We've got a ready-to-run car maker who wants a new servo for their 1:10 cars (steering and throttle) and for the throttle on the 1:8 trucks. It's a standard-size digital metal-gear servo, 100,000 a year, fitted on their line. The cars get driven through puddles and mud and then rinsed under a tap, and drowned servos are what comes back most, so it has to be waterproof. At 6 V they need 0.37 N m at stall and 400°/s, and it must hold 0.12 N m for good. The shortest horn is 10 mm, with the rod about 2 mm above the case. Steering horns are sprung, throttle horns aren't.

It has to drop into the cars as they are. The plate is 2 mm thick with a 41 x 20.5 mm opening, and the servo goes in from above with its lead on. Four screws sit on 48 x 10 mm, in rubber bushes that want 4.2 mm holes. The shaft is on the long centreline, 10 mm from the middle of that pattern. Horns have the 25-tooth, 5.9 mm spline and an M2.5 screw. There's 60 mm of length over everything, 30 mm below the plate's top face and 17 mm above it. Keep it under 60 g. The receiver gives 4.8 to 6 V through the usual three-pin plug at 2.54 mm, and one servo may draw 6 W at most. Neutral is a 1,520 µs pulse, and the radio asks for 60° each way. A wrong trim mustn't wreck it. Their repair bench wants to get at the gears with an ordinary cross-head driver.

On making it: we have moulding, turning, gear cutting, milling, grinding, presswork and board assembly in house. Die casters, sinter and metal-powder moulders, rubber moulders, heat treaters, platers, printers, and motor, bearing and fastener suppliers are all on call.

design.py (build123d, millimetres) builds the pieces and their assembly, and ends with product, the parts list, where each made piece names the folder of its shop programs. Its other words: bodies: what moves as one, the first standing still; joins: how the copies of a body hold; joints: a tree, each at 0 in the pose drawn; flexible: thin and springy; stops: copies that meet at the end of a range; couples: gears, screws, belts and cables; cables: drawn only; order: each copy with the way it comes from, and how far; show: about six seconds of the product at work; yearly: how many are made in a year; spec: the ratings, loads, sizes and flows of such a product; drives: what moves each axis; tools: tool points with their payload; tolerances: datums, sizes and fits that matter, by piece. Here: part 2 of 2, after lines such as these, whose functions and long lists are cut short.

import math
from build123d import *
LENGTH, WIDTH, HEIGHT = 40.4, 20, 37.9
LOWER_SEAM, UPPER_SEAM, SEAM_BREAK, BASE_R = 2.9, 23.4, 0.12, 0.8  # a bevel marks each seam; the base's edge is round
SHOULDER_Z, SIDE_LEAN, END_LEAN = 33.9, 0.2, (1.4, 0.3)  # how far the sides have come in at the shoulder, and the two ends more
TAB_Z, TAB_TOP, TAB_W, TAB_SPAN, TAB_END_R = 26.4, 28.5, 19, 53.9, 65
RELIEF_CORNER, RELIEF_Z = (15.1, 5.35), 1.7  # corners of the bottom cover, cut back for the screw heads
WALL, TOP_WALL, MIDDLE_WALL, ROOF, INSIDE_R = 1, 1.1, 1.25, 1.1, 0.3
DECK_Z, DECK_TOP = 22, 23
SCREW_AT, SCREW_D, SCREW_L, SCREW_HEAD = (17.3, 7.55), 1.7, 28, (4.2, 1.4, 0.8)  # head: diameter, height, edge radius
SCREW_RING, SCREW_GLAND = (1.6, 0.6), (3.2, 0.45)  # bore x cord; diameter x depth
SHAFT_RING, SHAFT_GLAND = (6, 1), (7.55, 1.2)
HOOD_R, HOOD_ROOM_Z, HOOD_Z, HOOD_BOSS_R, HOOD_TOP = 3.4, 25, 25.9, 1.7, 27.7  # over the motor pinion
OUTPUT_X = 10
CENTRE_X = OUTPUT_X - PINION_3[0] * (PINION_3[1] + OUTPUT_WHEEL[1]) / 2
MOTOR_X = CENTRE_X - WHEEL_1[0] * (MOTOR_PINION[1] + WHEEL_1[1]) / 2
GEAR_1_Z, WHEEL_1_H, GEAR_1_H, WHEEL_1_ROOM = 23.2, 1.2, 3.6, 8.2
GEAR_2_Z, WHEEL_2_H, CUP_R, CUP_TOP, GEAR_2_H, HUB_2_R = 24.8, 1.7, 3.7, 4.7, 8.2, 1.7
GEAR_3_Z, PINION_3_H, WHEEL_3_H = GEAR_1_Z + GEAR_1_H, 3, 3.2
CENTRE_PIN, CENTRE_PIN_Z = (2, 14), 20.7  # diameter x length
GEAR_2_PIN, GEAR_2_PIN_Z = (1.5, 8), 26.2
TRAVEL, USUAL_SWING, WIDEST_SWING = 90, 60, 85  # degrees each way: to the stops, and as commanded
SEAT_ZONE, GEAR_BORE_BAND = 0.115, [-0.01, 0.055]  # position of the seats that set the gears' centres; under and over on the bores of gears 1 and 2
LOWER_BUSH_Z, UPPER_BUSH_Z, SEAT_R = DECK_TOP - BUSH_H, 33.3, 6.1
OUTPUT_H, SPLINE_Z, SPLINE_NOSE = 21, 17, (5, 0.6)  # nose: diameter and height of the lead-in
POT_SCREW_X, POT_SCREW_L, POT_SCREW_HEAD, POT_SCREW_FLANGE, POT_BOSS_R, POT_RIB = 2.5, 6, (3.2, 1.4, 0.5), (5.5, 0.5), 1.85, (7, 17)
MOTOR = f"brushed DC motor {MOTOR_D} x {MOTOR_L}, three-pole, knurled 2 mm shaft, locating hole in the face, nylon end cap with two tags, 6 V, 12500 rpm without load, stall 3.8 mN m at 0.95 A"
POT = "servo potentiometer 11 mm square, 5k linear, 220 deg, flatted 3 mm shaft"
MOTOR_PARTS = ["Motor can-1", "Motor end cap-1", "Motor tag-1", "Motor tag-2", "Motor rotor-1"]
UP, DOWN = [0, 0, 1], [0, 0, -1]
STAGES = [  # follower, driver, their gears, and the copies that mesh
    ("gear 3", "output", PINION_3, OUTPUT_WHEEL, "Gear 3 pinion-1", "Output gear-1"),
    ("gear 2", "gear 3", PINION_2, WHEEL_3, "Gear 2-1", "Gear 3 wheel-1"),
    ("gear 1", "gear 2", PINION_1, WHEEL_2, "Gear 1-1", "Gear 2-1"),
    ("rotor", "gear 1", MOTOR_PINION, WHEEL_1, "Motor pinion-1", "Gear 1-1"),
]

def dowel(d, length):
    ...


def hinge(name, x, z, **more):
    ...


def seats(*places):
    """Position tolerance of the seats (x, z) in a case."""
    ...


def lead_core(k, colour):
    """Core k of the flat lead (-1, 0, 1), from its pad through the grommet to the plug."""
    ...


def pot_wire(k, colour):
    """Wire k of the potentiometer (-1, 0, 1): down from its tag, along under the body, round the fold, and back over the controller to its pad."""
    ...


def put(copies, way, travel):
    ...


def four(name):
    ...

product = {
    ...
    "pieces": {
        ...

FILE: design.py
        "Motor rotor": {"bought": MOTOR, "material": "steel", "finish": "steel", "grams": 0.5},  # only the shaft; the armature counts with the can
        "Potentiometer body": {"bought": POT, "material": "PBT", "finish": "black plastic", "grams": 1.2},
        "Potentiometer shaft": {"bought": POT, "material": "brass", "finish": "brass", "grams": 0.4},
        "Potentiometer screw": {"bought": f"washer-head tapping screw for plastics {SCREW_D} x {POT_SCREW_L}, cross recess", "material": "steel", "finish": "zinc steel",
                                "threads": [{"male": True, "d": SCREW_D, "pitch": -0.7, "from": [0, 0, 0], "to": [0, 0, -POT_SCREW_L]}]},
        "Case screw": {"bought": f"binding-head tapping screw for plastics {SCREW_D} x {SCREW_L}, head {SCREW_HEAD[0]}, cross recess", "material": "stainless steel 304", "finish": "stainless steel",
                       "threads": [{"male": True, "d": SCREW_D, "pitch": -0.7, "from": [0, 0, RELIEF_Z - UPPER_SEAM], "to": [0, 0, -SCREW_L]}]},
        "Centre pin": dowel(*CENTRE_PIN),
        "Gear 2 pin": dowel(*GEAR_2_PIN),
        "Shaft O-ring": {"bought": "ORING {}x{}".format(*SHAFT_RING), "material": "rubber NBR"},
        "Screw O-ring": {"bought": "ORING {}x{}".format(*SCREW_RING), "material": "rubber NBR"},
        "Plug": {"bought": "servo plug, 3 sockets at 2.54 mm, 3 A, crimped on the lead", "material": "PA6", "finish": "black plastic", "grams": 0.6},
    },
    "bodies": {
        "case": ["Middle case-1"],
        "output": ["Output gear-1", "Potentiometer coupler-1", "Potentiometer shaft-1"],
        "gear 3": ["Gear 3 wheel-1", "Gear 3 pinion-1"],
        "gear 2": ["Gear 2-1"],
        "gear 1": ["Gear 1-1"],
        "rotor": ["Motor rotor-1", "Motor pinion-1"],
    },
    "joins": [
        ["Bush-1", "Middle case-1", "press"], ["Bush-2", "Top case-1", "press"],
        *[[pin, case, "press"] for pin in ("Centre pin-1", "Gear 2 pin-1") for case in ("Middle case-1", "Top case-1")],
        ["Gear 3 pinion-1", "Gear 3 wheel-1", "press"], ["Motor pinion-1", "Motor rotor-1", "press"],
        ["Potentiometer coupler-1", "Output gear-1", "press"], ["Potentiometer coupler-1", "Potentiometer shaft-1", "clamp"],
        ["Motor can-1", "Middle case-1", "glue"], ["Motor tag-1", "Control board-1", "solder"], ["Motor tag-2", "Control board-1", "solder"], ["Label-1", "Top case-1", "glue"],
    ],
    "joints": [
        hinge("output", OUTPUT_X, UPPER_BUSH_Z, range=[-TRAVEL, TRAVEL]),
        hinge("gear 3", CENTRE_X, GEAR_3_Z + PINION_3_H),
        hinge("gear 2", MOTOR_X, GEAR_2_Z + CUP_TOP),
        hinge("gear 1", CENTRE_X, GEAR_1_Z + WHEEL_1_H),
        hinge("rotor", MOTOR_X, DECK_Z),
    ],
    "tolerances": {
        "Middle case": seats((OUTPUT_X, DECK_Z), (CENTRE_X, DECK_Z), (MOTOR_X, HOOD_TOP - WALL), (MOTOR_X, (DECK_Z + DECK_TOP) / 2)),
        "Top case": seats((OUTPUT_X, SHOULDER_Z), (CENTRE_X, SHOULDER_Z), (MOTOR_X, SHOULDER_Z)),
        "Gear 1": {"features": [{"at": [0, 0, WHEEL_1_H], "size": GEAR_BORE_BAND}]},
        "Gear 2": {"features": [{"at": [0, 0, CUP_TOP], "size": GEAR_BORE_BAND}]},
    },
    "stops": [{"joint": "output", "at": at, "between": ["Output gear-1", "Top case-1"]} for at in (-TRAVEL, TRAVEL)],
    "couples": [{"follows": a, "drive": b, "ratio": -wheel[1] / pinion[1], "between": [c, d]} for a, b, pinion, wheel, c, d in STAGES],
    # Stall: 3.8 mN m x 98% (bridge and lead) x 171.5 x 63% (four stages), less 0.025 for seal and potentiometer, gives 0.37 N m; a third of it for good.
    # Speed: 12500 rpm / 171.5, less 8% for that drag and the meshes, gives 400 deg/s.
    "drives": [{"joint": "output", "by": ["Motor can-1", "Motor rotor-1"], "rated": 0.12, "peak": 0.37, "speed": 400}],
    "tools": [{"on": "Output gear-1", "at": [OUTPUT_X, 0, LOWER_BUSH_Z + OUTPUT_H], "payload_kg": 0.6}],  # it acts on a 20 mm horn, which is not drawn
    # Rails: 4.8 to 6 V, 1 A at stall, from the receiver by the lead's red and black cores (J1); 3.3 V, 10 mA, from regulator U2.
    # Motor: H-bridge Q1, Q2, Q5 and Q6 (4 A parts on 1 mm tracks); the motor's tags are soldered into the board (M1). Command pulse: white core to controller U1.
    # Potentiometer: 3.3 V, wiper and ground by three wires (J2) to U1. The servo has no brake and no stop button: cutting the supply stops it.
    # U1 takes its control program through pad TP1 before the board is fitted; the program is left out.
    # It is still to be written, and must brake the motor to rest before each reversal and cut a motor stalled for 3 s to 45% drive.
    "cables": [lead_core(-1, "black"), lead_core(0, "red"), lead_core(1, "white"), pot_wire(-1, "red"), pot_wire(0, "yellow"), pot_wire(1, "black")],
    "order": [
        {"put": ["Middle case-1"]},
        put("Bush-1", UP, 10),
        put(["Centre pin-1", "Gear 2 pin-1"], UP, 12),
        put(["Potentiometer body-1", "Potentiometer shaft-1"], DOWN, 25),
        put("Potentiometer screw-1", DOWN, 22),
        {"group": "motor", "steps": [{"put": MOTOR_PARTS}, put("Motor pinion-1", UP, 5)]},
        put("@motor", DOWN, 25),
        put("Control board-1", DOWN, 8),  # the potentiometer's wires are soldered to it first, beside the case
        put("Grommet-1", DOWN, 8),  # grommet and plug come on the lead, which is soldered to the board beforehand
        put("Plug-1", UP, 10),
        put("Gear 1-1", UP, 14),
        put("Gear 2-1", UP, 12),
        {"group": "output", "steps": [{"put": ["Output gear-1"]}, put("Potentiometer coupler-1", DOWN, 12)]},
        put("@output", UP, 16),
        {"group": "gear 3", "steps": [{"put": ["Gear 3 pinion-1"]}, put("Gear 3 wheel-1", UP, 6)]},
        put("@gear 3", UP, 16),  # teeth, pins and O-rings are greased; the grease is left out
        put("Seam O-ring-2", UP, 20),
        {"group": "top", "steps": [{"put": ["Top case-1"]}, put("Shaft O-ring-1", DOWN, 16), put("Bush-2", DOWN, 14)]},
        put("@top", UP, 20),
        {"group": "bottom", "steps": [{"put": ["Bottom cover-1"]}, put("Seam O-ring-1", UP, 4), put(four("Screw O-ring"), DOWN, 4)]},
        put("@bottom", DOWN, 6),
        put(four("Case screw"), DOWN, 32),  # 0.06 N m
        put("Label-1", UP, 8),
    ],
    "show": [{"move": {"output": USUAL_SWING}, "seconds": 1}, {"move": {"output": -USUAL_SWING}, "seconds": 1.4}, {"move": {"output": WIDEST_SWING}, "seconds": 1.3},
             {"move": {"output": -WIDEST_SWING}, "seconds": 1.5}, {"move": {"output": 0}, "seconds": 0.8}],
    "spec": {"size": [TAB_SPAN, None, LOWER_BUSH_Z + OUTPUT_H], "grams": 55.2, "volts": 6, "watts": 6,
             "loads": [{"joint": "output", "newton_metres": 0.37}, {"on": "Output gear-1", "newtons": 37, "way": [0, 1, 0], "at": [OUTPUT_X, 0, HEIGHT + 2]}]},  # stall, on a 10 mm horn
}
